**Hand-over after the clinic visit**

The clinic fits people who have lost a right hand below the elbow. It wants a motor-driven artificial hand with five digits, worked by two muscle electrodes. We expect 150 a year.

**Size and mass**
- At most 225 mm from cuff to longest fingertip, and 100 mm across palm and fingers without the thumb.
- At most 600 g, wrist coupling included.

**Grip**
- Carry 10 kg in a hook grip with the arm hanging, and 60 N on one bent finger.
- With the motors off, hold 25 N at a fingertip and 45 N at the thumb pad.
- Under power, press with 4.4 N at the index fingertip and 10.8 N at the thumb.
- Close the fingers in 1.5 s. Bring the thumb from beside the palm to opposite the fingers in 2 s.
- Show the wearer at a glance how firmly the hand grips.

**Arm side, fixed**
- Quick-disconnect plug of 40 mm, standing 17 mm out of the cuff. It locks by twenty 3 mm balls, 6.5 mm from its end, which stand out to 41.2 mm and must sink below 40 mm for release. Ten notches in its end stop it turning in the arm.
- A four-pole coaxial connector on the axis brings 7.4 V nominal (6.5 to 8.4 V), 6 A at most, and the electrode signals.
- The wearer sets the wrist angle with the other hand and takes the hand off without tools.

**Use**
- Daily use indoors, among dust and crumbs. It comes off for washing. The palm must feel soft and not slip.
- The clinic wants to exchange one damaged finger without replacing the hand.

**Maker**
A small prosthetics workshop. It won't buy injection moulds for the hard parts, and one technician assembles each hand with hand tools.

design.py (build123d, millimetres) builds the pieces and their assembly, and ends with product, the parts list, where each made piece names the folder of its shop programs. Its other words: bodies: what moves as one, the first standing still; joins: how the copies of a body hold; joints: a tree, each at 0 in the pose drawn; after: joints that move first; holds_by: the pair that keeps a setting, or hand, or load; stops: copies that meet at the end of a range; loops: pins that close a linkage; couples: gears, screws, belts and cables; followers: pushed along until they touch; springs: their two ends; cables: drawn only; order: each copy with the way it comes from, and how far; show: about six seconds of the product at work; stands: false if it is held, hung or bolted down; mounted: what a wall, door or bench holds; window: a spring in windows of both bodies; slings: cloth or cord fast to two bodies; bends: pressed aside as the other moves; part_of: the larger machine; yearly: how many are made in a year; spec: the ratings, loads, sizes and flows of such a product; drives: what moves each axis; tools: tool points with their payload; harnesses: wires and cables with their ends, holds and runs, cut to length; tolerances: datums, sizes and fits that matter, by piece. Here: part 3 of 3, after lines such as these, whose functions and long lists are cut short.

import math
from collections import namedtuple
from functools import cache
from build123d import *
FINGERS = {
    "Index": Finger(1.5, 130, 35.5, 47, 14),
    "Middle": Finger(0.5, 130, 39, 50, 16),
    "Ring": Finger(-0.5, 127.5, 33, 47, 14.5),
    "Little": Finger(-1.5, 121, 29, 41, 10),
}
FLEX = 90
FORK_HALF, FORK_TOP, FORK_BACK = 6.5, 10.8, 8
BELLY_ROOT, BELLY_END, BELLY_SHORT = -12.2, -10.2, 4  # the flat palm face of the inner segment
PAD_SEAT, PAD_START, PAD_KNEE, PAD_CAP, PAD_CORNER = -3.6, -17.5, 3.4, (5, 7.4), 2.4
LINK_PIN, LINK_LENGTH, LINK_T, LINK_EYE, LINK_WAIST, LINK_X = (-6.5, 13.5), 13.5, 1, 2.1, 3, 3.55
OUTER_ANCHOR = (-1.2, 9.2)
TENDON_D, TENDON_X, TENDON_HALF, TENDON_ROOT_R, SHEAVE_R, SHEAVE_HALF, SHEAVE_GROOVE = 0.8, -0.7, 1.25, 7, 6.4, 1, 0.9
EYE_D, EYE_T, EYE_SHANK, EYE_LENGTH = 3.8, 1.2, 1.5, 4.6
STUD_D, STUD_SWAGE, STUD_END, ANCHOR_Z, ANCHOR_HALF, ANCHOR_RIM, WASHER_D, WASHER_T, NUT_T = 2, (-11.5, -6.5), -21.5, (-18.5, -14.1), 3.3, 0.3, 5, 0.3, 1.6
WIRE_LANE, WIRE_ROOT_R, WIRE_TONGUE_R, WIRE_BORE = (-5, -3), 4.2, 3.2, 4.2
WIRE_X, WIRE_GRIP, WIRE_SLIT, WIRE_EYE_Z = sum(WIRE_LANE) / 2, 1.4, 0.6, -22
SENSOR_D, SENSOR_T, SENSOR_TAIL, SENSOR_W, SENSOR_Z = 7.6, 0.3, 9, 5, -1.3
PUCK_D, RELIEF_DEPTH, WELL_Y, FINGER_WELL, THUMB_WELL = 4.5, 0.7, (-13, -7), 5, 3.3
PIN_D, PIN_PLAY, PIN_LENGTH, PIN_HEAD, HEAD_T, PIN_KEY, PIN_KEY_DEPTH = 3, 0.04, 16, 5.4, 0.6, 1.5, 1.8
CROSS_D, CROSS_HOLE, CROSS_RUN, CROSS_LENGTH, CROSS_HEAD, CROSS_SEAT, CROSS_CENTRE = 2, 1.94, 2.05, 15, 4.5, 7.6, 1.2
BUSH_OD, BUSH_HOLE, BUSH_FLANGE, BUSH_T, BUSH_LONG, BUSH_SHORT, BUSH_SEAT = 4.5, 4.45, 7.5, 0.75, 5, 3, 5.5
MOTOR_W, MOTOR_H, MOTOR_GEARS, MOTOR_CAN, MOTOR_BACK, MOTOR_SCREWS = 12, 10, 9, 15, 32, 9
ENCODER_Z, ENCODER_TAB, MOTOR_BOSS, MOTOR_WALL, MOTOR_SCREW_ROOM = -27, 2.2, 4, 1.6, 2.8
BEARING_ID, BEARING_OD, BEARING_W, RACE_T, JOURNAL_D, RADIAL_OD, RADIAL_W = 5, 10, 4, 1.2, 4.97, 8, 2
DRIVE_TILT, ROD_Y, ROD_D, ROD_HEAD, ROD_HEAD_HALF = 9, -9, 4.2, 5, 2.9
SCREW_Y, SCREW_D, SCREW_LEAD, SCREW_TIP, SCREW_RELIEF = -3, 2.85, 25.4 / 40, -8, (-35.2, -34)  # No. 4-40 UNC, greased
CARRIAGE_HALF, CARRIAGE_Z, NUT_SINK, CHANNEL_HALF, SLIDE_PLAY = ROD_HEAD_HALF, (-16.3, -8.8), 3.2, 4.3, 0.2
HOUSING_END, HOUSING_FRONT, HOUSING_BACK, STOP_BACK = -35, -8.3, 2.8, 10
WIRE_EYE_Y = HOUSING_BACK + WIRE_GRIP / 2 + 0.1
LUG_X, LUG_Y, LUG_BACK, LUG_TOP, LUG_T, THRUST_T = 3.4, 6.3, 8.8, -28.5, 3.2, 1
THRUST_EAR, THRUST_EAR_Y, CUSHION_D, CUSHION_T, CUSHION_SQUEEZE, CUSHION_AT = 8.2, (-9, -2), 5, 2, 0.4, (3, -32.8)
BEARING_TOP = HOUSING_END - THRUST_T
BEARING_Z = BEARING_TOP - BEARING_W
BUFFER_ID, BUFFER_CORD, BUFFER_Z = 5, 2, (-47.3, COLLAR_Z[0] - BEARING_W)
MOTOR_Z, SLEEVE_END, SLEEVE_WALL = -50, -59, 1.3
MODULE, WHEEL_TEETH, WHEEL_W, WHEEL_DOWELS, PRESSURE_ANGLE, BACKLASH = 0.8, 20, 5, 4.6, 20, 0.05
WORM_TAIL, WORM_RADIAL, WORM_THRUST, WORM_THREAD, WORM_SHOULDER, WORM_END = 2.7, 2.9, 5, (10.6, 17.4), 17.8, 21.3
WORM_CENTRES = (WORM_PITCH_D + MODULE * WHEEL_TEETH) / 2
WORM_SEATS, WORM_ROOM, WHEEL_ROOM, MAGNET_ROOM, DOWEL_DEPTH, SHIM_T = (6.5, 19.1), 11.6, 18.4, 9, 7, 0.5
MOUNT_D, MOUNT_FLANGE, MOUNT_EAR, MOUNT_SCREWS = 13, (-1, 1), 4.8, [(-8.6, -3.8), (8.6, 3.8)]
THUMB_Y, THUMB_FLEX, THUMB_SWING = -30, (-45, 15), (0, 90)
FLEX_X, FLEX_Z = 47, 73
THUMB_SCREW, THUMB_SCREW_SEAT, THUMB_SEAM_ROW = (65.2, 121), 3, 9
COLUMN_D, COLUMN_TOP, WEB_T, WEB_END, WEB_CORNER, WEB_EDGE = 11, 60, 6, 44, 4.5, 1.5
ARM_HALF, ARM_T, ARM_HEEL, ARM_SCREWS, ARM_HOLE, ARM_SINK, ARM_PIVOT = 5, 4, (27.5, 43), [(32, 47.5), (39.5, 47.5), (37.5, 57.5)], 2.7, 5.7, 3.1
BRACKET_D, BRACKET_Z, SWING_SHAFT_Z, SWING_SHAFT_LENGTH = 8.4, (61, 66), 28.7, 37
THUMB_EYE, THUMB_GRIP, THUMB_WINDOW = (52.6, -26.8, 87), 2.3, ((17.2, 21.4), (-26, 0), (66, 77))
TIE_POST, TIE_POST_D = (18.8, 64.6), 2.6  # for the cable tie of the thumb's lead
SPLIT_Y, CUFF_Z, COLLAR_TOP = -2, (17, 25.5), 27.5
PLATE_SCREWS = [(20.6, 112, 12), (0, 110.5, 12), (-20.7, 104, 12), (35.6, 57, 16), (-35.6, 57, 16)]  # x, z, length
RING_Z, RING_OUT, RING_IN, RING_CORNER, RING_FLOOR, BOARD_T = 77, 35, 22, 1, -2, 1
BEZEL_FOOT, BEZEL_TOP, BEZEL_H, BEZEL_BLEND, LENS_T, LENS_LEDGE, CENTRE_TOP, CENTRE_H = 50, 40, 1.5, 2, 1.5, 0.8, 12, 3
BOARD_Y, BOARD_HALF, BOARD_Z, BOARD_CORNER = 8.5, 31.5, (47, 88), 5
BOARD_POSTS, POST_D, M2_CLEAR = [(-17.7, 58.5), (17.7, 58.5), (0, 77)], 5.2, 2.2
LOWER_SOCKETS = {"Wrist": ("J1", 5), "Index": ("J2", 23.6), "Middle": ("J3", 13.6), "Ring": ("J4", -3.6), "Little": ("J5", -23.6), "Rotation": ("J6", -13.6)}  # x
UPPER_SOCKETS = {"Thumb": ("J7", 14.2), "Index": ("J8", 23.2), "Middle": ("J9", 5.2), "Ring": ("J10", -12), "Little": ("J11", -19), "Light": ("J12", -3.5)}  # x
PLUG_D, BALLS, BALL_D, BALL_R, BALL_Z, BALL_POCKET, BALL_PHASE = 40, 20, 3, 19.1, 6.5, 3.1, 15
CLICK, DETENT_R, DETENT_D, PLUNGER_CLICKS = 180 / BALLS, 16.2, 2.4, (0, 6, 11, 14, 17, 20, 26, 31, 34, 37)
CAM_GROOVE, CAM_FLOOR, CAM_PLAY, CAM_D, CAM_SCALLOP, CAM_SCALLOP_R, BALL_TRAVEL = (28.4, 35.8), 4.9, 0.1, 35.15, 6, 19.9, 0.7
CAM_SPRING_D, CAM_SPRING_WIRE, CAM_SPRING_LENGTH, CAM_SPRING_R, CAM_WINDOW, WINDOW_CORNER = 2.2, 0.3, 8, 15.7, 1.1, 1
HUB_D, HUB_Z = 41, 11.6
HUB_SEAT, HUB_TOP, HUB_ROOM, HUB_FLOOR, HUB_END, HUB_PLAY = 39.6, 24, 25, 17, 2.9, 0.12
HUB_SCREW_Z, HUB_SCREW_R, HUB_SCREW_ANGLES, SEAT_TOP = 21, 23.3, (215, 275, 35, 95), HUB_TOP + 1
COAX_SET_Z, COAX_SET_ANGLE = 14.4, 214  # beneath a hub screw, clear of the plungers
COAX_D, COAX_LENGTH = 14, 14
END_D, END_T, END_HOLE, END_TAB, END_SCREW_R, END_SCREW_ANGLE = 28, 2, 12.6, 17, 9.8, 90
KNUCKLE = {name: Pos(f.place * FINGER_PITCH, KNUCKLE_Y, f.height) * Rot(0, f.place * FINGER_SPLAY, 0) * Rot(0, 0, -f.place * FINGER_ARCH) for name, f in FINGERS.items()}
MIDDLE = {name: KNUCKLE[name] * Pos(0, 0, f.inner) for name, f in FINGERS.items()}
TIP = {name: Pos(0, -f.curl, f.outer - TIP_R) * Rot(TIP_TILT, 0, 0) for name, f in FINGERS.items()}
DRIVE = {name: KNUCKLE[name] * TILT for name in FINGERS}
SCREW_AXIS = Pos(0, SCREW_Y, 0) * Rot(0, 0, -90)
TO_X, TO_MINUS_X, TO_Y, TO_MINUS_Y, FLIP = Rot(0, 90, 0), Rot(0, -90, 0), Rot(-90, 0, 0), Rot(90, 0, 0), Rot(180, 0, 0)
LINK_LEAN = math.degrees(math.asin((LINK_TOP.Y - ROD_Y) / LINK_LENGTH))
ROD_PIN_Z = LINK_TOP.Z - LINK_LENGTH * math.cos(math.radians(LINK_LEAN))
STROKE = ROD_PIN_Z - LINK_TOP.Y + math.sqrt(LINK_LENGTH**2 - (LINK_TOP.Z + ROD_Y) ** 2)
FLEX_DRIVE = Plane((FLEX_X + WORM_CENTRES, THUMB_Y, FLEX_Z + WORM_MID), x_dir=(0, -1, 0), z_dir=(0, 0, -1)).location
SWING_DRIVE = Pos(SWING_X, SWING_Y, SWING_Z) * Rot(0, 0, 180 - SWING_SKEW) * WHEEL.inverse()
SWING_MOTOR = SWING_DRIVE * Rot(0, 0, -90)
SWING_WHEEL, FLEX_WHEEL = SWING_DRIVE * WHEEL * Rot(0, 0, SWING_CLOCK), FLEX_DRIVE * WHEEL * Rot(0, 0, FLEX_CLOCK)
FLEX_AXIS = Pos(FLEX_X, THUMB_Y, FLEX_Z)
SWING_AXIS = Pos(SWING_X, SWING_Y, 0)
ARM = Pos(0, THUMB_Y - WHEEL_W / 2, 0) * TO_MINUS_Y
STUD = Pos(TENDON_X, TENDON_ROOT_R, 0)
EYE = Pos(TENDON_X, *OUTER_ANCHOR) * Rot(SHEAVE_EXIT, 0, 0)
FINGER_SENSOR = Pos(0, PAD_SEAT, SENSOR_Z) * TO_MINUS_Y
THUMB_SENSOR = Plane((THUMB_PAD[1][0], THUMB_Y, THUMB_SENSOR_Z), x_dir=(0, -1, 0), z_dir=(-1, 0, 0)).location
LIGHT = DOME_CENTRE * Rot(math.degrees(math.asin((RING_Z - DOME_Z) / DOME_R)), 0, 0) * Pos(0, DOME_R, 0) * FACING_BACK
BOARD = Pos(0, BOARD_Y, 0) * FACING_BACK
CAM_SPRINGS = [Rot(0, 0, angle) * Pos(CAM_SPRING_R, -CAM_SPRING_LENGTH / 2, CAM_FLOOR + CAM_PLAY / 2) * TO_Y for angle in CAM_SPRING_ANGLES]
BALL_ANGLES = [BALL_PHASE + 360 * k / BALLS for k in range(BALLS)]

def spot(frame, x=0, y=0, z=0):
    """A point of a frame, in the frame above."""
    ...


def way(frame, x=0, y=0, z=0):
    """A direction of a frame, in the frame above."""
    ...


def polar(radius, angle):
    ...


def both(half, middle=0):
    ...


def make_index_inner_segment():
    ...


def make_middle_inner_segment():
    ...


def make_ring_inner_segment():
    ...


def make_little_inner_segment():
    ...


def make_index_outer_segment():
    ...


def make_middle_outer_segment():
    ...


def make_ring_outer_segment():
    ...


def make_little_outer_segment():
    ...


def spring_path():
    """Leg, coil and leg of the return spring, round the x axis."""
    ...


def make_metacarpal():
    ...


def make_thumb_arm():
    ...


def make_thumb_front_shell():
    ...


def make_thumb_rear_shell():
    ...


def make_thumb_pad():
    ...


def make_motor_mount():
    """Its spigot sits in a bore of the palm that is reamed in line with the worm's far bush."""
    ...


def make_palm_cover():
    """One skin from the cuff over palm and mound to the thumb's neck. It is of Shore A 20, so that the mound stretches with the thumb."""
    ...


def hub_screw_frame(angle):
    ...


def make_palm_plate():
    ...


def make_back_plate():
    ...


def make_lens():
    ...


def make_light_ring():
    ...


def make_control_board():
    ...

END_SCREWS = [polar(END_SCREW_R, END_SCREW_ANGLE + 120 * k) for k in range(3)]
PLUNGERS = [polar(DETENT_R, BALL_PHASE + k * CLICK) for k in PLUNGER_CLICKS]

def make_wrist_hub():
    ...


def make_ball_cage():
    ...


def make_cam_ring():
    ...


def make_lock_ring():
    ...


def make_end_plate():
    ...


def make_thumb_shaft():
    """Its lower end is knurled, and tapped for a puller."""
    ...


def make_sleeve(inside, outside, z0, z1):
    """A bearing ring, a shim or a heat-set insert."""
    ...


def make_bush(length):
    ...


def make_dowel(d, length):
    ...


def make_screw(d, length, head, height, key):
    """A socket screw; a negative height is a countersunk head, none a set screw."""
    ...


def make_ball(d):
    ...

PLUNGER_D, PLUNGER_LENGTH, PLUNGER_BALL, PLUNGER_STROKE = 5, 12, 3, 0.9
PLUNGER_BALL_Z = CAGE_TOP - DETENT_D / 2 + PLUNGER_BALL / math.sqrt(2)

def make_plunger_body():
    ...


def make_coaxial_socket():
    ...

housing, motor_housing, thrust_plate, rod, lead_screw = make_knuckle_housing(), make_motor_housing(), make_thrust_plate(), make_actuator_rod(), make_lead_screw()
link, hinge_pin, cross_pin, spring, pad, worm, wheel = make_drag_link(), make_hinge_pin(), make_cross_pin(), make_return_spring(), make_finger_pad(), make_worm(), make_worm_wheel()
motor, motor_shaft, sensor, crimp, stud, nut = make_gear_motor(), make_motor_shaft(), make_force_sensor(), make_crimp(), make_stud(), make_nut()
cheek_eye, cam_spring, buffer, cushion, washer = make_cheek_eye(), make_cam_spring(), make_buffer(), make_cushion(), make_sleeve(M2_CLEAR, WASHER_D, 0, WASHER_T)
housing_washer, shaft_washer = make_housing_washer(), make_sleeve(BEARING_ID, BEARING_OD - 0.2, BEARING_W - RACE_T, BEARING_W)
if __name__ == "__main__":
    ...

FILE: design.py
    inner_ring, outer_ring, shim = make_sleeve(BEARING_ID, BEARING_ID + 1.2, 0, RADIAL_W), make_sleeve(RADIAL_OD - 1.4, RADIAL_OD, 0, RADIAL_W), make_sleeve(PIN_D, 6, 0, SHIM_T)
    long_bush, short_bush, ball, plunger, plunger_ball = make_bush(BUSH_LONG), make_bush(BUSH_SHORT), make_ball(BALL_D), make_plunger_body(), make_ball(PLUNGER_BALL)
    short_dowel, long_dowel, small_insert, large_insert = make_dowel(CROSS_D, 8), make_dowel(CROSS_D, 10), make_sleeve(2, 3, -3, 0), make_sleeve(2.5, 3.5, -4, 0)
    pin_screw, motor_screw, small_screw = make_screw(2, 4, 4.5, HEAD_T, 1.3), make_screw(1.6, 3, 2.5, 1, 0.9), make_screw(2, 5, 3.8, 2, 1.5)
    flange_screw, board_screw, hub_screw, end_screw = make_screw(2, 8, 3.8, 2, 1.5), make_screw(2, 4, 3.8, 2, 1.5), make_screw(2.5, 8, 5.6, -1.55, 1.5), make_screw(2, 6, 4.48, -1.24, 1.3)
    plate_screws = {length: make_screw(2.5, length, 4.5, 2.5, 2) for length in (12, 16)}
    drives, screws, worms = list(DRIVE.values()), [drive * SCREW_AXIS for drive in DRIVE.values()], [SWING_DRIVE, FLEX_DRIVE]
    hinges = [*KNUCKLE.values(), *MIDDLE.values(), FLEX_AXIS * Rot(0, 0, 90)]
    crossings = [at * Pos(0, *LINK_PIN) for at in KNUCKLE.values()] + [at * Pos(0, *OUTER_ANCHOR) for at in MIDDLE.values()]
    tips = [MIDDLE[name] * TIP[name] for name in FINGERS]
    motor_faces = [at * Pos(0, 0, MOTOR_Z) for at in screws]
    thrust_seats = [at * seat for at in screws for seat in (Pos(0, 0, BUFFER_Z[1]), Pos(0, 0, BEARING_TOP) * FLIP)] + [at * Pos(0, 0, WORM_THRUST) for at in worms]
    assembly = Compound(children=[
        make_ball_cage(),  # Ball cage-1
        make_lock_ring(),  # Lock ring-1
        *[Pos(*polar(BALL_R, angle), BALL_Z) * ball for angle in BALL_ANGLES],  # Wrist ball
        make_cam_ring(),  # Cam ring-1
        *[at * cam_spring for at in CAM_SPRINGS],  # Cam spring
        make_wrist_hub(),  # Wrist hub-1
        Pos(0, 0, HUB_END - END_T) * make_end_plate(),  # End plate-1
        *[Pos(x, y, HUB_END - END_T) * FLIP * end_screw for x, y in END_SCREWS],  # End screw
        *[Pos(x, y, HUB_Z) * plunger for x, y in PLUNGERS],  # Plunger body
        *[Pos(x, y, PLUNGER_BALL_Z) * plunger_ball for x, y in PLUNGERS],  # Plunger ball
        Pos(0, 0, HUB_END) * make_coaxial_socket(),  # Coaxial socket-1
        Rot(0, 0, COAX_SET_ANGLE) * Pos((COAX_D - 0.05) / 2 + 12, 0, COAX_SET_Z) * TO_X * make_screw(3, 12, 0, 0, 1.5),  # Socket set screw-1
        make_palm_plate(),  # Palm plate-1
        make_back_plate(),  # Back plate-1
        make_palm_cover(),  # Palm cover-1
        *[hub_screw_frame(angle) * hub_screw for angle in HUB_SCREW_ANGLES],  # Hub screw
        *[Pos(x, SPLIT_Y, z) * TO_Y * large_insert for x, z, _ in PLATE_SCREWS],  # Plate insert
        *[Pos(x, SPLIT_Y + length - 4, z) * TO_Y * plate_screws[length] for x, z, length in PLATE_SCREWS[:3]],  # Short plate screw
        *[Pos(x, SPLIT_Y + length - 4, z) * TO_Y * plate_screws[length] for x, z, length in PLATE_SCREWS[3:]],  # Long plate screw
        BOARD * make_control_board(),  # Control board-1
        *[Pos(x, BOARD_Y, z) * TO_Y * small_insert for x, z in BOARD_POSTS],  # Board insert
        *[Pos(x, BOARD_Y + BOARD_T, z) * TO_Y * board_screw for x, z in BOARD_POSTS],  # Board screw
        LIGHT * Pos(0, 0, RING_FLOOR) * make_light_ring(),  # Light ring-1
        LIGHT * Pos(0, 0, BEZEL_H - LENS_T) * make_lens(),  # Lens-1
        *[at * housing for at in drives],  # Knuckle housing
        *[at * Rot(0, side, 0) * Pos(0, 0, BUSH_SEAT) * long_bush for at in drives for side in (90, -90)],  # Knuckle bush
        *[at * STUD * stud for at in drives],  # Tendon stud
        *[at * STUD * Pos(0, 0, ANCHOR_Z[0]) * FLIP * washer for at in drives],  # Tendon washer
        *[at * STUD * seat * nut for at in drives for seat in (Pos(0, 0, ANCHOR_Z[1]), Pos(0, 0, ANCHOR_Z[0] - WASHER_T) * FLIP)],  # Tendon nut
        *[at * Pos(CUSHION_AT[0], LUG_BACK + CUSHION_T - CUSHION_SQUEEZE, CUSHION_AT[1]) * TO_Y * cushion for at in drives],  # Module cushion
        *[at * Pos(x, LUG_Y, HOUSING_END) * FLIP * small_insert for at in drives for x in both(LUG_X)],  # Flange insert
        *[at * Pos(x, LUG_Y, BEARING_TOP - LUG_T) * FLIP * flange_screw for at in drives for x in both(LUG_X)],  # Flange screw
        *[at * motor_housing for at in drives],  # Motor housing
        *[at * Pos(0, 0, BEARING_TOP) * thrust_plate for at in drives],  # Thrust plate
        *[at * motor for at in motor_faces],  # Finger motor
        *[at * motor_shaft for at in motor_faces],  # Finger motor shaft
        *[at * Pos(x, 0, MOTOR_WALL) * motor_screw for at in [*motor_faces, SWING_MOTOR] for x in both(MOTOR_SCREWS / 2)],  # Motor screw
        *[at * lead_screw for at in screws],  # Lead screw
        *[at * Pos(0, 0, sum(BUFFER_Z) / 2) * buffer for at in screws],  # Screw buffer
        *[at * housing_washer for at in thrust_seats],  # Thrust bearing housing washer
        *[at * shaft_washer for at in thrust_seats],  # Thrust bearing shaft washer
        *[at * Pos(0, 0, WORM_RADIAL) * inner_ring for at in worms],  # Bearing inner ring

        *[at * Pos(0, 0, WORM_RADIAL) * outer_ring for at in worms],  # Bearing outer ring
        *[at * rod for at in drives],  # Actuator rod
        *[at * Pos(-5, ROD_Y, ROD_PIN_Z) * TO_X * long_dowel for at in drives],  # Rod pin
        *[at * Pos(x - LINK_T / 2, ROD_Y, ROD_PIN_Z) * Rot(180 - LINK_LEAN, 0, 0) * TO_X * link for at in drives for x in both(LINK_X)],  # Drag link
        KNUCKLE["Index"] * make_index_inner_segment(),  # Index inner segment-1
        KNUCKLE["Middle"] * make_middle_inner_segment(),  # Middle inner segment-1
        KNUCKLE["Ring"] * make_ring_inner_segment(),  # Ring inner segment-1
        KNUCKLE["Little"] * make_little_inner_segment(),  # Little inner segment-1
        MIDDLE["Index"] * make_index_outer_segment(),  # Index outer segment-1
        MIDDLE["Middle"] * make_middle_outer_segment(),  # Middle outer segment-1
        MIDDLE["Ring"] * make_ring_outer_segment(),  # Ring outer segment-1
        MIDDLE["Little"] * make_little_outer_segment(),  # Little outer segment-1
        *[at * Rot(0, side, 0) * Pos(0, 0, FORK_HALF) * cheek_eye for at in KNUCKLE.values() for side in (90, -90)],  # Cheek eye
        *[at * Pos(PIN_LENGTH / 2, 0, 0) * TO_X * hinge_pin for at in hinges],  # Hinge pin
        *[at * Pos(-PIN_LENGTH / 2, 0, 0) * TO_MINUS_X * pin_screw for at in hinges],  # Pin screw
        *[at * Pos(CROSS_SEAT, 0, 0) * TO_X * cross_pin for at in crossings],  # Cross pin
        *[at * EYE * crimp for at in MIDDLE.values()],  # Tendon crimp
        *[at * spring for at in MIDDLE.values()],  # Return spring
        *[at * pad for at in tips],  # Finger pad
        *[at * sensor for at in [*(tip * FINGER_SENSOR for tip in tips), THUMB_SENSOR]],  # Force sensor
        make_metacarpal(),  # Metacarpal-1
        ARM * make_thumb_arm(),  # Thumb arm-1
        *[ARM * Pos(x, y, 0) * large_insert for x, y in ARM_SCREWS],  # Arm insert
        *[ARM * Pos(x, y, ARM_T - 0.05) * hub_screw for x, y in ARM_SCREWS],  # Arm screw
        SWING_AXIS * Pos(0, 0, COLUMN_TOP) * long_bush,  # Thumb bush-1
        SWING_AXIS * Pos(0, 0, SWING_SHAFT_Z) * make_thumb_shaft(),  # Thumb shaft-1
        SWING_MOTOR * make_motor_mount(),  # Motor mount-1
        *[SWING_MOTOR * Pos(x, y, MOUNT_FLANGE[1]) * FLIP * small_insert for x, y in MOUNT_SCREWS],  # Mount insert
        *[SWING_MOTOR * Pos(x, y, MOUNT_FLANGE[0]) * FLIP * small_screw for x, y in MOUNT_SCREWS],  # Mount screw
        *[at * motor for at in (SWING_MOTOR, FLEX_DRIVE)],  # Thumb motor
        *[at * motor_shaft for at in worms],  # Thumb motor shaft
        *[at * worm for at in worms],  # Worm
        *[at * Pos(0, 0, WORM_SHOULDER) * shim for at in worms],  # Worm shim
        *[at * Pos(0, 0, WORM_SEATS[1]) * FLIP * short_bush for at in worms],  # Worm bush
        *[at * wheel for at in (SWING_WHEEL, FLEX_WHEEL)],  # Worm wheel
        *[SWING_WHEEL * Pos(x, 0, -2) * long_dowel for x in both(WHEEL_DOWELS)],  # Long wheel dowel
        *[FLEX_WHEEL * Pos(x, 0, -2) * short_dowel for x in both(WHEEL_DOWELS)],  # Wheel dowel
        make_thumb_front_shell(),  # Thumb front shell-1
        make_thumb_rear_shell(),  # Thumb rear shell-1
        Pos(THUMB_SCREW[0], THUMB_Y, THUMB_SCREW[1]) * TO_MINUS_Y * make_sleeve(1.6, 2.6, -3, 0),  # Thumb insert-1
        Pos(THUMB_SCREW[0], THUMB_Y - THUMB_SCREW_SEAT, THUMB_SCREW[1]) * TO_MINUS_Y * make_screw(1.6, 6, 3, 1.6, 1.5),  # Thumb screw-1
        make_thumb_pad(),  # Thumb pad-1
    ])


# ---- The product
def copies(piece, *numbers):
    return [f"{piece}-{k}" for k in numbers]


def one_of(number, *pieces):
    return [f"{piece}-{number}" for piece in pieces]


def made(name, material, finish, **more):
    return {name: {"folder": name.lower().replace(" ", "_"), "material": material, "finish": finish, **more}}


def thread(male, d, pitch, start, end):
    return {"male": male, "d": d, "pitch": pitch, "from": list(start), "to": list(end)}


def put(what, frame=Location(), x=0, y=0, z=0, travel=30):
    return {"put": [what] if isinstance(what, str) else what, "from": way(frame, x, y, z), "travel": travel}


def hinge(name, on, moves, frame, axis, **more):
    return {"name": name, "type": "hinge", "on": on, "moves": moves, "at": spot(frame), "axis": way(frame, *axis), **more}


NYLON, SKIN, PAD = "#3a3a3c plastic", "#3c3d3f rubber", "#565a64 rubber"
FINGER_MOTOR = "micro metal gear motor N20 high power, 6 V, 20:1 gearbox, 1500 rpm, stall 0.039 N m at 1.6 A, magnetic encoder"
THUMB_MOTOR = "micro metal gear motor N20 high power, 6 V, 150:1 gearbox, 210 rpm, stall 0.235 N m at 1.6 A, magnetic encoder"
MOTOR_CASE = {"material": "steel", "finish": "zinc steel", "grams": 10.5, "threads": [thread(False, 1.6, 0.35, (x, 0, 0), (x, 0, -1.5)) for x in both(MOTOR_SCREWS / 2)]}
MOTOR_OUTPUT = {"material": "steel", "finish": "steel", "grams": 1.5}
BUSH = {"material": "filled pa6 with solid lubricant", "finish": "dark grey plastic"}
PLUNGER = "sprung ball detent screw M5, 12 long, ball 3, reinforced spring, 19 to 30 N"
THRUST_BEARING = {"bought": "thrust ball bearing F5-10M, 5 x 10 x 4, static rating 830 N", "material": "bearing steel 100Cr6", "finish": "steel"}
BALL_BEARING = {"bought": "ball bearing MR85, 5 x 8 x 2", "material": "bearing steel 100Cr6", "finish": "steel"}
DETENTS = range(1, len(PLUNGERS) + 1)

PIECES = {
    **{k: v for name in ["Palm plate", "Back plate", "Knuckle housing", "Motor housing", "Metacarpal", "Thumb front shell", "Thumb rear shell",
                         *(f"{finger} {part} segment" for finger in FINGERS for part in ("inner", "outer"))] for k, v in made(name, "PA12", NYLON).items()},
    **made("Palm cover", "silicone", SKIN),
    **made("Finger pad", "rubber NBR", PAD),
    **made("Thumb pad", "rubber NBR", PAD),
    **made("Ball cage", "stainless steel 420", "blackened steel"),
    **made("Lock ring", "stainless steel 420", "blackened steel"),
    **made("Cam ring", "stainless steel 420", "stainless steel"),
    **made("Cam spring", "stainless spring steel 301", "stainless steel"),
    **made("Cheek eye", "stainless steel 303", "stainless steel"),
    **made("Motor mount", "aluminium 6061-T6", "aluminium"),
    **made("Wrist hub", "aluminium 6061-T6", "black anodised"),
    **made("End plate", "stainless steel 304", "stainless steel"),
    **made("Thrust plate", "stainless steel 304", "stainless steel"),
    **made("Drag link", "phosphor bronze", "black"),
    **made("Thumb arm", "aluminium 7075-T6", "black anodised"),
    **made("Lead screw", "alloy steel 42CrMo4", "nickel", threads=[thread(True, SCREW_D, SCREW_LEAD, (0, 0, SCREW_TIP), (0, 0, SCREW_RELIEF[1]))]),
    **made("Actuator rod", "phosphor bronze", "black", threads=[thread(False, SCREW_D, SCREW_LEAD, *((0, SCREW_Y, z) for z in CARRIAGE_Z))]),
    **made("Hinge pin", "stainless steel 420", "stainless steel"),  # pins and shaft are cut from bar that is sold quenched and tempered
    **made("Cross pin", "stainless steel 420", "stainless steel"),
    **made("Thumb shaft", "stainless steel 420", "stainless steel"),
    **made("Return spring", "stainless spring steel 301", "stainless steel"),
    **made("Worm", "case-hardening steel 16MnCr5", "hardened steel"),
    **made("Worm wheel", "phosphor bronze", "bronze"),
    **made("Control board", "FR4", "green plastic"),
    **made("Light ring", "FR4", "black plastic"),
    **made("Lens", "acrylic", "clear"),
    "Finger motor": {"bought": FINGER_MOTOR, **MOTOR_CASE},
    "Finger motor shaft": {"bought": FINGER_MOTOR, **MOTOR_OUTPUT},
    "Thumb motor": {"bought": THUMB_MOTOR, **MOTOR_CASE},
    "Thumb motor shaft": {"bought": THUMB_MOTOR, **MOTOR_OUTPUT},
    "Force sensor": {"bought": "force-sensing resistor, 7.6 mm film, short tail, 0.2 to 20 N", "material": "PET", "finish": "black plastic", "grams": 0.1},
    "Tendon crimp": {"bought": "swaged eye terminal for 0.8 mm wire rope, hole 2, stainless", "material": "stainless steel", "finish": "stainless steel", "grams": 0.12},
    "Tendon stud": {"bought": "swaged stud terminal M2 x 10 for 0.8 mm wire rope, stainless", "material": "stainless steel", "finish": "stainless steel", "grams": 0.4,
                    "threads": [thread(True, STUD_D, 0.4, (0, 0, STUD_SWAGE[0]), (0, 0, STUD_END))]},
    "Tendon washer": {"bought": "ISO7089 M2"},
    "Tendon nut": {"bought": "ISO4032 M2"},
    "Coaxial socket": {"bought": "four-pole coaxial slip socket for quick-disconnect wrists, 12 V 6 A", "material": "PBT", "finish": "black plastic", "grams": 4},
    "Plunger body": {"bought": PLUNGER, "material": "mild steel", "finish": "blackened steel", "grams": 1.2, "threads": [thread(True, PLUNGER_D, 0.8, (0, 0, PLUNGER_LENGTH), (0, 0, 0))]},
    "Plunger ball": {"bought": PLUNGER, "material": "hardened steel", "finish": "hardened steel", "grams": 0.11},
    **dict.fromkeys(["Knuckle bush", "Thumb bush"], {"bought": "flanged plain bush 3 x 4.5 x 5, flange 7.5, plastic", "grams": 0.09, **BUSH}),
    "Worm bush": {"bought": "flanged plain bush 3 x 4.5 x 3, flange 7.5, plastic", "grams": 0.07, **BUSH},
    "Thrust bearing housing washer": {**THRUST_BEARING, "grams": 0.75},
    "Thrust bearing shaft washer": {**THRUST_BEARING, "grams": 0.45},
    "Bearing inner ring": {**BALL_BEARING, "grams": 0.11},
    "Bearing outer ring": {**BALL_BEARING, "grams": 0.16},
    "Screw buffer": {"bought": "ORING 5x2"},
    "Module cushion": {"bought": "FOOT 5x2"},
    "Wrist ball": {"bought": "BALL 3"},
    "Worm shim": {"bought": "shim ring 3 x 6 x 0.5, steel, DIN 988", "material": "steel", "finish": "steel", "grams": 0.08},  # 0.2 to 0.8, picked to leave 0.1 of end float
    **dict.fromkeys(["Rod pin", "Long wheel dowel"], {"bought": "ISO2338 2x10"}),
    "Wheel dowel": {"bought": "ISO2338 2x8"},
    **dict.fromkeys(["Board insert", "Flange insert", "Mount insert"], {"bought": "INSERT M2x3"}),
    **dict.fromkeys(["Plate insert", "Arm insert"], {"bought": "INSERT M2.5x4"}),
    "Thumb insert": {"bought": "INSERT M1.6x3"},
    # all screws and plungers go in with a medium-strength thread locker
    "End screw": {"bought": "ISO10642 M2x6"},
    **dict.fromkeys(["Hub screw", "Arm screw"], {"bought": "ISO10642 M2.5x8"}),
    "Short plate screw": {"bought": "ISO4762 M2.5x12"},
    "Long plate screw": {"bought": "ISO4762 M2.5x16"},
    "Board screw": {"bought": "ISO4762 M2x4"},
    "Mount screw": {"bought": "ISO4762 M2x5"},
    "Flange screw": {"bought": "ISO4762 M2x8"},
    "Thumb screw": {"bought": "ISO4762 M1.6x6", "finish": "blackened steel"},
    "Socket set screw": {"bought": "ISO4026 M3x12", "finish": "blackened steel"},
    "Pin screw": {"bought": "ultra-low-head socket screw M2 x 4, head 4.5, stainless", "material": "stainless steel", "finish": "stainless steel", "grams": 0.16,
                  "threads": [thread(True, 2, 0.4, (0, 0, 0), (0, 0, -4))]},
    "Motor screw": {"bought": "small-head precision screw M1.6 x 3, head 2.5, stainless", "material": "stainless steel", "finish": "stainless steel", "grams": 0.08,
                    "threads": [thread(True, 1.6, 0.35, (0, 0, 0), (0, 0, -3))]},
}


def tendon(name):
    """Steel rope, 7 x 49, swaged into its stud and eye and pre-stretched on a jig; it runs behind the knuckle and before the middle joint, and its nuts take up 1 mm each way."""
    inner, outer = f"{name.lower()} inner", f"{name.lower()} outer"
    crossing = math.degrees(math.asin((TENDON_ROOT_R + SHEAVE_R) / FINGERS[name].inner))

    def on_drum(on, frame, radius, angle, sense):
        return [on, spot(frame, TENDON_X, *polar(radius, angle)), way(frame, 0, *polar(1, angle + 90 * sense))]

    def in_terminal(on, frame, start, end):
        return [[on, spot(frame, z=z), way(frame, z=math.copysign(1, end - start))] for z in (start, end)]

    through = [*in_terminal("palm", DRIVE[name] * STUD, STUD_SWAGE[0] + 0.5, STUD_SWAGE[1]), on_drum("palm", DRIVE[name], TENDON_ROOT_R, 0, 1),
               on_drum(inner, KNUCKLE[name], TENDON_ROOT_R, crossing, 1), on_drum(inner, MIDDLE[name], SHEAVE_R, 180 + crossing, -1),
               *in_terminal(outer, MIDDLE[name] * EYE, EYE_LENGTH, EYE_D / 2)]
    return {"d": TENDON_D, "finish": "stainless steel", "through": through}


def thrust_bearing(number):
    return one_of(number, "Thrust bearing housing washer", "Thrust bearing shaft washer")


def finger_module(k, name):
    """What one finger adds to each list of the product."""
    body, drive, knuckle, middle = name.lower(), DRIVE[name], KNUCKLE[name], MIDDLE[name]
    tip, pair = middle * TIP[name], (2 * k - 1, 2 * k)
    inner, outer = f"{name} inner segment-1", f"{name} outer segment-1"
    housing, rod, screw, sensor, pad = one_of(k, "Knuckle housing", "Actuator rod", "Lead screw", "Force sensor", "Finger pad")
    bushes, links, eyes, nuts = (copies(piece, *pair) for piece in ("Knuckle bush", "Drag link", "Cheek eye", "Tendon nut"))
    return {
        "palm": [housing, *bushes, *nuts, *one_of(k, "Tendon stud", "Tendon washer", "Motor housing", "Thrust plate", "Finger motor", "Screw buffer", "Module cushion"),
                 *copies("Flange insert", *pair), *copies("Flange screw", *pair), *copies("Motor screw", *pair), *copies("Thrust bearing housing washer", *pair)],
        "bodies": [
            (f"{body} inner", [inner, *eyes, *one_of(k, "Hinge pin", "Pin screw", "Cross pin", "Return spring")]),
            (f"{body} outer", [outer, sensor, pad, f"Tendon crimp-{k}", *one_of(k + 4, "Hinge pin", "Pin screw", "Cross pin")]),
            (f"{body} link a", links[:1]),
            (f"{body} link b", links[1:]),
            (f"{body} rod", [rod, f"Rod pin-{k}"]),
            (f"{body} screw", [screw, f"Finger motor shaft-{k}", *copies("Thrust bearing shaft washer", *pair)])],
        "joins": [*([piece, housing, "press"] for piece in [*bushes, *copies("Flange insert", *pair)]), *([eye, inner, "press"] for eye in eyes), [f"Rod pin-{k}", rod, "press"],
                  [f"Cross pin-{k}", inner, "press"], [f"Cross pin-{k + 4}", outer, "press"], [f"Module cushion-{k}", "Back plate-1", "glue"],
                  [sensor, outer, "glue"], [pad, outer, "glue"]],
        "joints": [
            hinge(f"{body} knuckle", "palm", f"{body} inner", knuckle, (1, 0, 0), range=[0, FLEX]),
            hinge(f"{body} middle joint", f"{body} inner", f"{body} outer", middle, (1, 0, 0), range=[0, FLEX]),
            {"name": f"{body} rod", "type": "slide", "on": "palm", "moves": f"{body} rod", "at": spot(drive, 0, SCREW_Y, sum(CARRIAGE_Z) / 2), "axis": way(drive, z=-1), "range": [0, STROKE]},
            *(hinge(f"{body} link {side}", f"{body} rod", f"{body} link {side}", drive * Pos(x, ROD_Y, ROD_PIN_Z), (1, 0, 0)) for side, x in zip("ab", both(LINK_X))),
            hinge(f"{body} screw", "palm", f"{body} screw", drive * Pos(0, SCREW_Y, BEARING_Z), (0, 0, 1))],
        "loops": [{"between": [f"{body} link {side}", f"{body} inner"], "at": spot(knuckle, x, *LINK_PIN), "axis": way(knuckle, x=1)} for side, x in zip("ab", both(LINK_X))],
        "couples": [{"follows": f"{body} screw", "drive": f"{body} rod", "ratio": 360 / SCREW_LEAD, "between": [screw, rod]},
                    {"follows": f"{body} middle joint", "drive": f"{body} knuckle", "ratio": 1, "cable": True}],  # 1.09 until the tendon leaves its sheave, then less, 1 in all
        "stops": [{"joint": f"{body} knuckle", "at": 0, "between": [inner, housing]}, {"joint": f"{body} middle joint", "at": 0, "between": [outer, inner]}],
        "springs": [{"copy": f"Return spring-{k}", "from": [f"{body} inner", spot(middle, *spring_path()[0] @ 0)], "to": [f"{body} outer", spot(middle, *spring_path()[-1] @ 1)]}],
        # at the bridge's 1 A limit the screw pulls 72 N (friction 0.15): 0.55 N m and 4.7 N at the pad of the straight finger, 9 N in a pinch, 1.1 N m closed; it locks itself and holds 3.3 N m
        "drives": [{"joint": f"{body} knuckle", "by": one_of(k, "Finger motor", "Finger motor shaft"), "rated": 0.22, "peak": 0.55, "speed": 93}],
        "order": [
            {"group": f"{body} drive", "steps": [
                {"put": [f"Motor housing-{k}"]}, put(one_of(k, "Finger motor", "Finger motor shaft"), drive, z=-1), put(copies("Motor screw", *pair), drive, z=1),
                put(f"Screw buffer-{k}", drive, z=1), put(thrust_bearing(pair[0]), drive, z=1), put(screw, drive, z=1), put(thrust_bearing(pair[1]), drive, z=1, travel=40),
                put(f"Thrust plate-{k}", drive, z=1, travel=40)]},
            {"group": f"{body} tip", "steps": [  # the sensor comes with its lead and plug, the tendon with both terminals
                {"put": [outer]}, put(sensor, tip, y=-1), put(pad, tip, y=-1), put(f"Tendon crimp-{k}", middle, y=-1), put(f"Cross pin-{k + 4}", drive, x=1)]},
            {"group": f"{body} digit", "steps": [
                {"put": [inner]}, put(eyes[0], drive, x=1), put(eyes[1], drive, x=-1), put(f"Return spring-{k}", drive, x=1), put(f"@{body} tip", knuckle, z=1),
                put(f"Hinge pin-{k + 4}", drive, x=1), put(f"Pin screw-{k + 4}", drive, x=-1)]},
            {"group": f"{body} stud", "steps": [{"put": [f"Tendon stud-{k}"]}, put(nuts[0], drive, z=-1)]},
            {"group": f"{body} finger", "steps": [
                {"put": [housing]}, put(copies("Flange insert", *pair), drive, z=-1), put(bushes[0], drive, x=1), put(bushes[1], drive, x=-1),
                put(rod, drive, z=-1, travel=50), put(links, drive, y=-1), put(f"Rod pin-{k}", drive, x=-1),
                put(f"@{body} drive", drive, z=-1, travel=40), put(copies("Flange screw", *pair), drive, z=-1, travel=55),
                put(f"@{body} stud", drive, y=1), *({"put": [copy], "path": [way(drive, z=-4), way(drive, y=20)]} for copy in (f"Tendon washer-{k}", nuts[1])),
                put(f"@{body} digit", knuckle, z=1), put(f"Hinge pin-{k}", drive, x=1), put(f"Pin screw-{k}", drive, x=-1), put(f"Cross pin-{k}", drive, x=1)]}],
    }


def of_fingers(key):
    return [entry for k, name in enumerate(FINGERS, 1) for entry in finger_module(k, name)[key]]


WRIST_ORDER = {"group": "wrist", "steps": [
    {"put": ["Ball cage-1"]}, put(copies("Cam spring", 1, 2), z=1), put("Cam ring-1", z=1), put(copies("Wrist ball", *range(1, BALLS + 1)), z=1), put("Lock ring-1", z=1), put("Wrist hub-1", z=1),
    put("End plate-1", z=-1), put(copies("End screw", 1, 2, 3), z=-1), *(put(one_of(k, "Plunger body", "Plunger ball"), z=1) for k in DETENTS),
    put("Coaxial socket-1", z=1), put("Socket set screw-1", Rot(0, 0, COAX_SET_ANGLE), x=1)]}
THUMB_ORDER = [
    {"group": "rotation drive", "steps": [
        {"put": ["Motor mount-1"]}, put(one_of(1, "Thumb motor", "Thumb motor shaft"), SWING_DRIVE, z=-1), put(copies("Motor screw", 9, 10), SWING_DRIVE, z=1),
        put(one_of(1, "Bearing inner ring", "Bearing outer ring"), SWING_DRIVE, z=1), put(thrust_bearing(9), SWING_DRIVE, z=1), put("Worm-1", SWING_DRIVE, z=1), put("Worm shim-1", SWING_DRIVE, z=1)]},
    {"group": "flexion drive", "steps": [
        {"put": ["Worm-2"]}, put(thrust_bearing(10), z=1), put(one_of(2, "Bearing inner ring", "Bearing outer ring"), z=1), put(one_of(2, "Thumb motor", "Thumb motor shaft"), z=1),
        put("Worm shim-2", z=-1), put("Worm bush-2", z=-1)]},
    {"group": "thumb segment", "steps": [
        {"put": ["Thumb rear shell-1"]}, put("Thumb insert-1", y=-1), put("@flexion drive", y=-1), put("Thumb front shell-1", y=-1), put("Thumb screw-1", y=-1),
        put("Force sensor-5", x=-1), put("Thumb pad-1", x=-1)]},
    {"group": "thumb arm", "steps": [{"put": ["Thumb arm-1"]}, put(copies("Wheel dowel", 1, 2), y=1), put("Worm wheel-2", y=1)]},
    {"group": "thumb", "steps": [
        {"put": ["Metacarpal-1"]}, put("Thumb bush-1", z=1), put(copies("Long wheel dowel", 1, 2), z=-1), put("Worm wheel-1", z=-1), put(copies("Arm insert", 1, 2, 3), y=-1),
        put("@thumb arm", y=-1), put(copies("Arm screw", 1, 2, 3), y=-1), put("@thumb segment", x=1), put("Hinge pin-9", y=1), put("Pin screw-9", y=-1)]}]
HAND_ORDER = [
    {"group": "back", "steps": [{"put": ["Back plate-1"]}, *(put(f"Module cushion-{k}", drive, y=-1) for k, drive in enumerate(DRIVE.values(), 1))]},
    {"put": ["Palm plate-1"]}, put([*copies("Plate insert", 1, 2, 3, 4, 5), *copies("Board insert", 1, 2, 3)], y=1),
    *({"put": what, "path": [way(SWING_MOTOR, z=-back), [0, 50, 0]]}
      for what, back in ((copies("Mount insert", 1, 2), 12), (["Worm bush-1"], 26), (["@rotation drive"], 23), (copies("Mount screw", 1, 2), 36))),
    put("@wrist", y=1, travel=50),
    {"put": ["@thumb"], "path": [way(SWING_DRIVE, y=2 * MODULE), [0, -50, 0]]}, put("Thumb shaft-1", z=-1, travel=70),
    *(put(f"@{name.lower()} finger", DRIVE[name], y=1, travel=60) for name in ("Index", "Middle", "Ring", "Little")),
    put("Control board-1", y=1), put(copies("Board screw", 1, 2, 3), y=1), put("@back", y=1, travel=40),
    put([*copies("Short plate screw", 1, 2, 3), *copies("Long plate screw", 1, 2)], y=1),
    *(put(f"Hub screw-{k}", hub_screw_frame(angle), z=1) for k, angle in enumerate(HUB_SCREW_ANGLES, 1)),
    put("Light ring-1", LIGHT, z=1), put("Lens-1", LIGHT, z=1),
    {"put": ["Palm cover-1"], "path": [[0, 0, 50], [0, -80, 0]]}]  # neck over the thumb, cuff over the plug; the plate screws are drawn tight once its bead is in

# ---- Wiring
WRIST_NETS, LIGHT_NETS = ["+BATT", "GND", "OPEN", "CLOSE"], ["+LIGHT", "LIGHT"]
WRIST_WIRES = [("AWG22 silicone red", 5.5), ("AWG22 silicone black", 5.5), ("AWG26 silicone white", 0.01), ("AWG26 silicone grey", 0.01)]
MOTOR_WIRES = [("AWG30 flex red", 1), ("AWG30 flex black", 1), *((f"AWG32 flex {colour}", 0.01) for colour in ("blue", "yellow", "white", "green"))]
SENSOR_WIRES, LIGHT_WIRES = [("AWG32 flex black", 0.001)] * 2, [("AWG32 flex red", 0.06), ("AWG32 flex black", 0.06)]
MOTOR_LEADS = {"Index": 28, "Middle": 25, "Ring": 24, "Little": 22, "Rotation": 22}
SENSOR_LEADS, SENSOR_TAG = {"Index": (100, 30), "Middle": (106, 29), "Ring": (94.5, 26), "Little": (82.5, 36)}, 2.5
THUMB_LEADS, WRIST_LEAD, LIGHT_LEAD = (12, 11, 16, 66, 41), 27, 95


def motor_nets(name):
    return [net.format(name.upper()) for net in ("{}_M1", "{}_M2", "+3V3", "{}_A", "{}_B", "GND")]


def sensor_nets(name):
    return ["+3V3", f"{name.upper()}_FORCE"]


def wires(nets, kinds, to, first_pin=1):
    return [[net, f"board.{first_pin + k}", f"{to}.{k + 1}", *kind] for k, (net, kind) in enumerate(zip(nets, kinds))]


def board_end(socket):
    return {"board": "Control board-1", "ref": socket[0], "after": "Board screw-1", "keyed": "each lead is cut to reach its own socket"}


def motor_end(copy, frame, out=-1):
    return {"on": copy, "by": "solder", "at": spot(frame, 0, (MOTOR_H + ENCODER_TAB) / 2, ENCODER_Z + max(out, 0)), "out": way(frame, z=out), "row": way(frame, x=1), "pitch": 1.27}


def sensor_end(copy, frame):
    return {"on": copy, "by": "solder", "at": spot(frame, 0, -SENSOR_TAIL, -0.8), "out": way(frame, y=-1), "row": way(frame, x=1), "pitch": 1.27}


def motor_harness(name, copy, frame):
    return {"name": f"{name} motor", "after": copy, "ends": {"board": board_end(LOWER_SOCKETS[name]), "motor": motor_end(copy, frame)},
            "runs": [["board", MOTOR_LEADS[name], "motor"]], "wires": wires(motor_nets(name), MOTOR_WIRES, "motor")}


def sensor_harness(k, name):
    """Before the middle joint and behind the knuckle, so that its length hardly changes as the finger bends."""
    knuckle, middle, drive, copy = KNUCKLE[name], MIDDLE[name], DRIVE[name], f"Force sensor-{k}"
    seat = middle * TIP[name] * FINGER_SENSOR
    lane = [spot(middle, WIRE_X, 1.5, OUTER_ANCHOR[1]), spot(middle, WIRE_X, -WIRE_TONGUE_R - 1, 0), spot(knuckle, WIRE_X, 3, FORK_TOP),
            spot(knuckle, WIRE_X, WIRE_ROOT_R + 1, 0), spot(drive, WIRE_X, WIRE_ROOT_R + 1, -10)]
    return {"name": f"{name} sensor", "after": copy, "ends": {"board": board_end(UPPER_SOCKETS[name]), "sensor": sensor_end(copy, seat)},
            "holds": {"tip": {"by": "glue", "on": f"{name} outer segment-1", "at": spot(seat, 0, WELL_Y[0] + 0.5, -1.1), "along": way(seat, 0, -1, -0.2)},  # potted in its well
                      "root": {"by": f"Knuckle housing-{k}", "at": spot(drive, WIRE_X, WIRE_EYE_Y, WIRE_EYE_Z), "along": way(drive, z=-1)}},
            "runs": [["sensor", SENSOR_TAG, "tip", SENSOR_LEADS[name][0], *lane, "root", SENSOR_LEADS[name][1], spot(drive, WIRE_X, LUG_BACK + 1, LUG_TOP + 1), "board"]],
            "wires": wires(sensor_nets(name), SENSOR_WIRES, "sensor")}


DUCT_X = FLEX_X + WORM_CENTRES - MOTOR_H / 2 - 1.6
HARNESSES = [
    {"name": "Wrist", "after": "Coaxial socket-1",
     "ends": {"board": board_end(LOWER_SOCKETS["Wrist"]),
              "coax": {"on": "Coaxial socket-1", "by": "solder", "at": [0, 3, HUB_END + COAX_LENGTH + 1.5], "out": [0, 0, 1], "row": [1, 0, 0], "pitch": 2.5}},
     "runs": [["board", WRIST_LEAD, "coax"]], "wires": wires(WRIST_NETS, WRIST_WIRES, "coax")},
    *(motor_harness(name, f"Finger motor-{k}", DRIVE[name] * SCREW_AXIS * Pos(0, 0, MOTOR_Z)) for k, name in enumerate(FINGERS, 1)),
    motor_harness("Rotation", "Thumb motor-1", SWING_MOTOR),
    *(sensor_harness(k, name) for k, name in enumerate(FINGERS, 1)),
    {"name": "Thumb", "after": "Force sensor-5",
     "ends": {"board": {**board_end(UPPER_SOCKETS["Thumb"]), "fitted_in_place": True}, "motor": motor_end("Thumb motor-2", FLEX_DRIVE, 1), "sensor": sensor_end("Force sensor-5", THUMB_SENSOR)},
     "holds": {"fork": {"at": [DUCT_X, THUMB_Y, 102], "along": [0, 0, -1]},
               "duct": {"by": "Thumb rear shell-1", "at": THUMB_EYE, "along": [0, 0, -1]},
               "palm": {"tie": "Palm plate-1", "at": [TIE_POST[0], -3, TIE_POST[1] + (TIE_POST_D + THUMB_GRIP) / 2], "along": [0, 1, 0], "after": "Thumb shaft-1"}},
     "runs": [["sensor", THUMB_LEADS[0], "fork"],
              ["motor", THUMB_LEADS[1], "fork", THUMB_LEADS[2], "duct", THUMB_LEADS[3], spot(FLEX_AXIS, -2, 4.4, 5), spot(FLEX_AXIS, -12, 5, -4), spot(SWING_AXIS, 0, 1, BRACKET_Z[1] + 2.5),
               spot(SWING_AXIS, -3, 14, BRACKET_Z[1] + 2), "palm", THUMB_LEADS[4], [19, 3, 72], [19, 4, BOARD_Z[1]], "board"]],
     "wires": wires(motor_nets("Thumb"), MOTOR_WIRES, "motor") + wires(sensor_nets("Thumb"), SENSOR_WIRES, "sensor", 7)},
    {"name": "Light", "after": "Board screw-1", "ends": {"board": board_end(UPPER_SOCKETS["Light"]), "ring": {"board": "Light ring-1", "ref": "J1"}},
     "runs": [["board", LIGHT_LEAD, [-1, 12.5, 94], [3, 14, 86], [4, 14.5, 74], [-8, 14.5, 72], [-20, 14, 72], [-20, 15, 63], "ring"]], "wires": wires(LIGHT_NETS, LIGHT_WIRES, "ring")}]

CLOSED = {f"{name.lower()} knuckle": 85 for name in FINGERS}
OPEN = dict.fromkeys(CLOSED, 0)

product = {
    "name": "Bionic prosthetic hand",
    "yearly": 150,
    "pieces": PIECES,
    "bodies": {
        "socket": ["Ball cage-1", "Lock ring-1", *copies("Cam spring", 1, 2)],
        "cam ring": ["Cam ring-1"],
        **{f"ball {k}": [f"Wrist ball-{k}"] for k in range(1, BALLS + 1)},
        "palm": [*one_of(1, "Palm plate", "Back plate", "Palm cover", "Wrist hub", "End plate", "Coaxial socket", "Socket set screw", "Control board", "Light ring", "Lens",
                         "Thumb shaft", "Motor mount", "Thumb motor", "Worm bush", "Bearing outer ring"), "Thrust bearing housing washer-9",
                 *(copy for piece, count in (("End screw", 3), ("Plunger body", len(PLUNGERS)), ("Hub screw", 4), ("Plate insert", 5), ("Short plate screw", 3), ("Long plate screw", 2),
                                             ("Board insert", 3), ("Board screw", 3), ("Mount insert", 2), ("Mount screw", 2)) for copy in copies(piece, *range(1, count + 1))),
                 *copies("Motor screw", 9, 10), *of_fingers("palm")],
        **{f"detent {k}": [f"Plunger ball-{k}"] for k in DETENTS},
        **dict(of_fingers("bodies")),
        "metacarpal": [*one_of(1, "Metacarpal", "Thumb arm", "Thumb bush"), *copies("Worm wheel", 1, 2), *copies("Wheel dowel", 1, 2), *copies("Long wheel dowel", 1, 2),
                       *copies("Arm insert", 1, 2, 3), *copies("Arm screw", 1, 2, 3)],
        "thumb": [*one_of(1, "Thumb rear shell", "Thumb front shell", "Thumb insert", "Thumb screw", "Thumb pad"), "Force sensor-5", "Thumb motor-2", "Hinge pin-9", "Pin screw-9",
                  *one_of(2, "Worm bush", "Bearing outer ring"), "Thrust bearing housing washer-10"],
        "rotation worm": ["Worm-1", "Thumb motor shaft-1", "Bearing inner ring-1", "Thrust bearing shaft washer-9", "Worm shim-1"],
        "flexion worm": ["Worm-2", "Thumb motor shaft-2", "Bearing inner ring-2", "Thrust bearing shaft washer-10", "Worm shim-2"]},
    "joins": [
        ["Lock ring-1", "Ball cage-1", "press"], ["Palm cover-1", "Palm plate-1", "press"],
        ["Lens-1", "Back plate-1", "glue"], ["Light ring-1", "Back plate-1", "glue"],  # double-sided tape, so that the ring is changed from outside
        ["Thumb shaft-1", "Palm plate-1", "press"], ["Thumb bush-1", "Metacarpal-1", "press"], ["Worm bush-1", "Palm plate-1", "press"],
        *([dowel, other, "press"] for dowel in copies("Long wheel dowel", 1, 2) for other in ("Metacarpal-1", "Worm wheel-1")),
        *([dowel, other, "press"] for dowel in copies("Wheel dowel", 1, 2) for other in ("Thumb arm-1", "Worm wheel-2")),
        *([insert, "Metacarpal-1", "press"] for insert in copies("Arm insert", 1, 2, 3)),  # all inserts are knurled and melted in
        *([insert, "Palm plate-1", "press"] for insert in [*copies("Plate insert", 1, 2, 3, 4, 5), *copies("Board insert", 1, 2, 3), *copies("Mount insert", 1, 2)]),
        ["Thumb insert-1", "Thumb rear shell-1", "press"], ["Force sensor-5", "Thumb rear shell-1", "glue"],
        *(["Thumb pad-1", shell, "glue"] for shell in one_of(1, "Thumb front shell", "Thumb rear shell")), *of_fingers("joins")],
    "joints": [
        # ten detents hold 3.5 N m by their slopes alone and about 5 N m with friction; the last click turns the cam ring, and keeps the plug free until the hand is turned back
        hinge("wrist", "socket", "palm", Pos(0, 0, BALL_Z), (0, 0, 1), range=[CLICK - 180, 180], holds_by=["Plunger ball-1", "Lock ring-1"]),
        hinge("cam ring", "socket", "cam ring", Pos(0, 0, BALL_Z), (0, 0, 1), range=[0, CLICK]),
        *({"name": f"ball {k}", "type": "slide", "on": "socket", "moves": f"ball {k}", "at": [*polar(BALL_R, angle), BALL_Z], "axis": [*polar(-1, angle), 0], "range": [0, BALL_TRAVEL],
           "after": {"wrist": 180}, "holds_by": "load"} for k, angle in enumerate(BALL_ANGLES, 1)),  # the socket's mouth pushes them in
        *({"name": f"detent {k}", "type": "slide", "on": "palm", "moves": f"detent {k}", "at": [x, y, PLUNGER_BALL_Z], "axis": [0, 0, 1], "range": [0, PLUNGER_STROKE]}
          for k, (x, y) in enumerate(PLUNGERS, 1)),
        *of_fingers("joints"),
        hinge("thumb rotation", "palm", "metacarpal", SWING_AXIS * Pos(0, 0, COLUMN_TOP), (0, 0, -1), range=THUMB_SWING),
        hinge("thumb flexion", "metacarpal", "thumb", FLEX_AXIS, (0, -1, 0), range=THUMB_FLEX),
        hinge("rotation worm", "palm", "rotation worm", SWING_DRIVE, (0, 0, 1)),
        hinge("flexion worm", "thumb", "flexion worm", FLEX_DRIVE, (0, 0, 1))],
    "stops": [*of_fingers("stops"), {"joint": "thumb rotation", "at": THUMB_SWING[1], "between": ["Metacarpal-1", "Palm plate-1"]},
              {"joint": "thumb flexion", "at": THUMB_FLEX[0], "between": ["Thumb front shell-1", "Thumb arm-1"]},
              *({"joint": "cam ring", "at": at, "between": ["Cam ring-1", "Ball cage-1"]} for at in (0, CLICK))],
    "loops": of_fingers("loops"),
    "couples": [
        *of_fingers("couples"),
        {"follows": "rotation worm", "drive": "thumb rotation", "ratio": -WHEEL_TEETH, "between": ["Worm-1", "Worm wheel-1"]},
        {"follows": "flexion worm", "drive": "thumb flexion", "ratio": -WHEEL_TEETH, "between": ["Worm-2", "Worm wheel-2"]}],
    "followers": [*({"joint": f"detent {k}", "between": [f"Plunger ball-{k}", "Lock ring-1"], "toward": -1} for k in DETENTS),
                  {"joint": "cam ring", "between": ["Cam ring-1", "End plate-1"], "toward": -1}],

    "springs": [*of_fingers("springs"), *({"copy": f"Cam spring-{k}", "from": ["cam ring", spot(at)], "to": ["socket", spot(at, z=CAM_SPRING_LENGTH)], "window": True}
                                          for k, at in enumerate(CAM_SPRINGS, 1))],
    "slings": [["Palm cover-1", "palm", "thumb"]],  # pegged to the palm and gripping the thumb's neck
    "bends": [["Palm cover-1", bone] for bone in [*one_of(1, "Metacarpal", "Thumb arm"), *copies("Arm screw", 1, 2, 3)]],  # the skin of the mound stretches over them
    "drives": [
        *of_fingers("drives"),
        # at 0.9 A the motor gives 0.127 N m, and the greased worm passes on a third: 16 N at the thumb's pad; a push of 45 N bends a tooth with 220 MPa
        # the stretched skin of the mound takes about 0.2 N m of the rotation in full opposition
        *({"joint": joint, "by": one_of(k, "Thumb motor", "Thumb motor shaft"), "rated": 0.37, "peak": 0.82, "speed": 63} for k, joint in ((1, "thumb rotation"), (2, "thumb flexion")))],
    "tools": [{"on": "Palm plate-1", "at": [0, -35, 105], "payload_kg": 10}],
    # +BATT: 6.5 to 8.4 V, 6 A, from the two cells and main switch in the arm, by the coaxial socket and the wrist lead to J1; the switch cuts all drives
    # VM: +BATT behind fuse F1, for the bridges; +LIGHT: 0.07 A behind fuse F2; +3V3: 0.08 A from U3, for controller U1, radio U2, encoders and sensors
    # Motors, pulsed to 7.2 V: each has a bridge of four MOSFETs, a gate driver, and a shunt at which a comparator of U1 ends the pulse at 1 A (the thumb's at 0.9)
    # Drivers and leads: index U4 and J2, middle U5 and J3, ring U7 and J4, little U9 and J5, thumb rotation U8 and J6, thumb flexion U6 and J7
    # Encoders: two inputs of U1 each, in their motor's lead; force sensors: analogue inputs, J7 to J11; two electrodes: analogue inputs, J1; light ring: Q25, J12
    # At power-up each encoder takes its zero at a listed stop, which is met at half current, so that the full current always frees it
    # Screws and worms lock themselves, so there are no brakes; the watchdog of U1 disables the gate drivers, which stops all motors
    "cables": [tendon(name) for name in FINGERS],
    "harnesses": HARNESSES,
    "order": [*of_fingers("order"), WRIST_ORDER, *THUMB_ORDER, *HAND_ORDER],
    "show": [
        {"move": {"thumb flexion": -27, "thumb rotation": 85}, "seconds": 1.5},
        {"move": {"index knuckle": 54.5, "middle knuckle": 48}, "seconds": 0.6},
        {"move": {"ring knuckle": 85, "little knuckle": 85, "wrist": -36}, "seconds": 0.9},
        {"move": {**OPEN, "wrist": 0}, "seconds": 0.9},
        {"move": {"thumb flexion": 0, "thumb rotation": 0}, "seconds": 1.5},
        {"move": {**CLOSED, "thumb flexion": 9}, "seconds": 1}],
    "tolerances": {"together": [["Thumb arm", "Worm wheel"], ["Metacarpal", "Worm wheel"]]},  # each wheel's dowel holes are reamed through its mate
    "stands": False,
    "mounted": ["Ball cage-1"],
    "part_of": "prosthetic arm",
    "spec": {
        "grams": 485,
        "volts": 7.4,
        "loads": [{"on": "Middle inner segment-1", "newtons": 60, "way": [0, 1, 0], "at": spot(KNUCKLE["Middle"], 0, BELLY_ROOT, 20)},
                  {"on": "Index outer segment-1", "newtons": 4.4, "way": [0, 1, 0], "at": spot(MIDDLE["Index"] * TIP["Index"], 0, PAD_SEAT)},
                  {"on": "Thumb rear shell-1", "newtons": 10.8, "way": [1, 0, 0], "at": spot(THUMB_SENSOR)},
                  {"on": "Middle outer segment-1", "newtons": 25, "way": [0, 1, 0], "at": spot(MIDDLE["Middle"] * TIP["Middle"], 0, PAD_SEAT)},  # held by the locked screw
                  {"on": "Thumb rear shell-1", "newtons": 45, "way": [1, 0, 0], "at": spot(THUMB_SENSOR)},  # held by the locked worm
                  {"on": "Palm plate-1", "newtons": 100, "way": [0, 0, 1], "at": [0, -22, 105]}]},
}
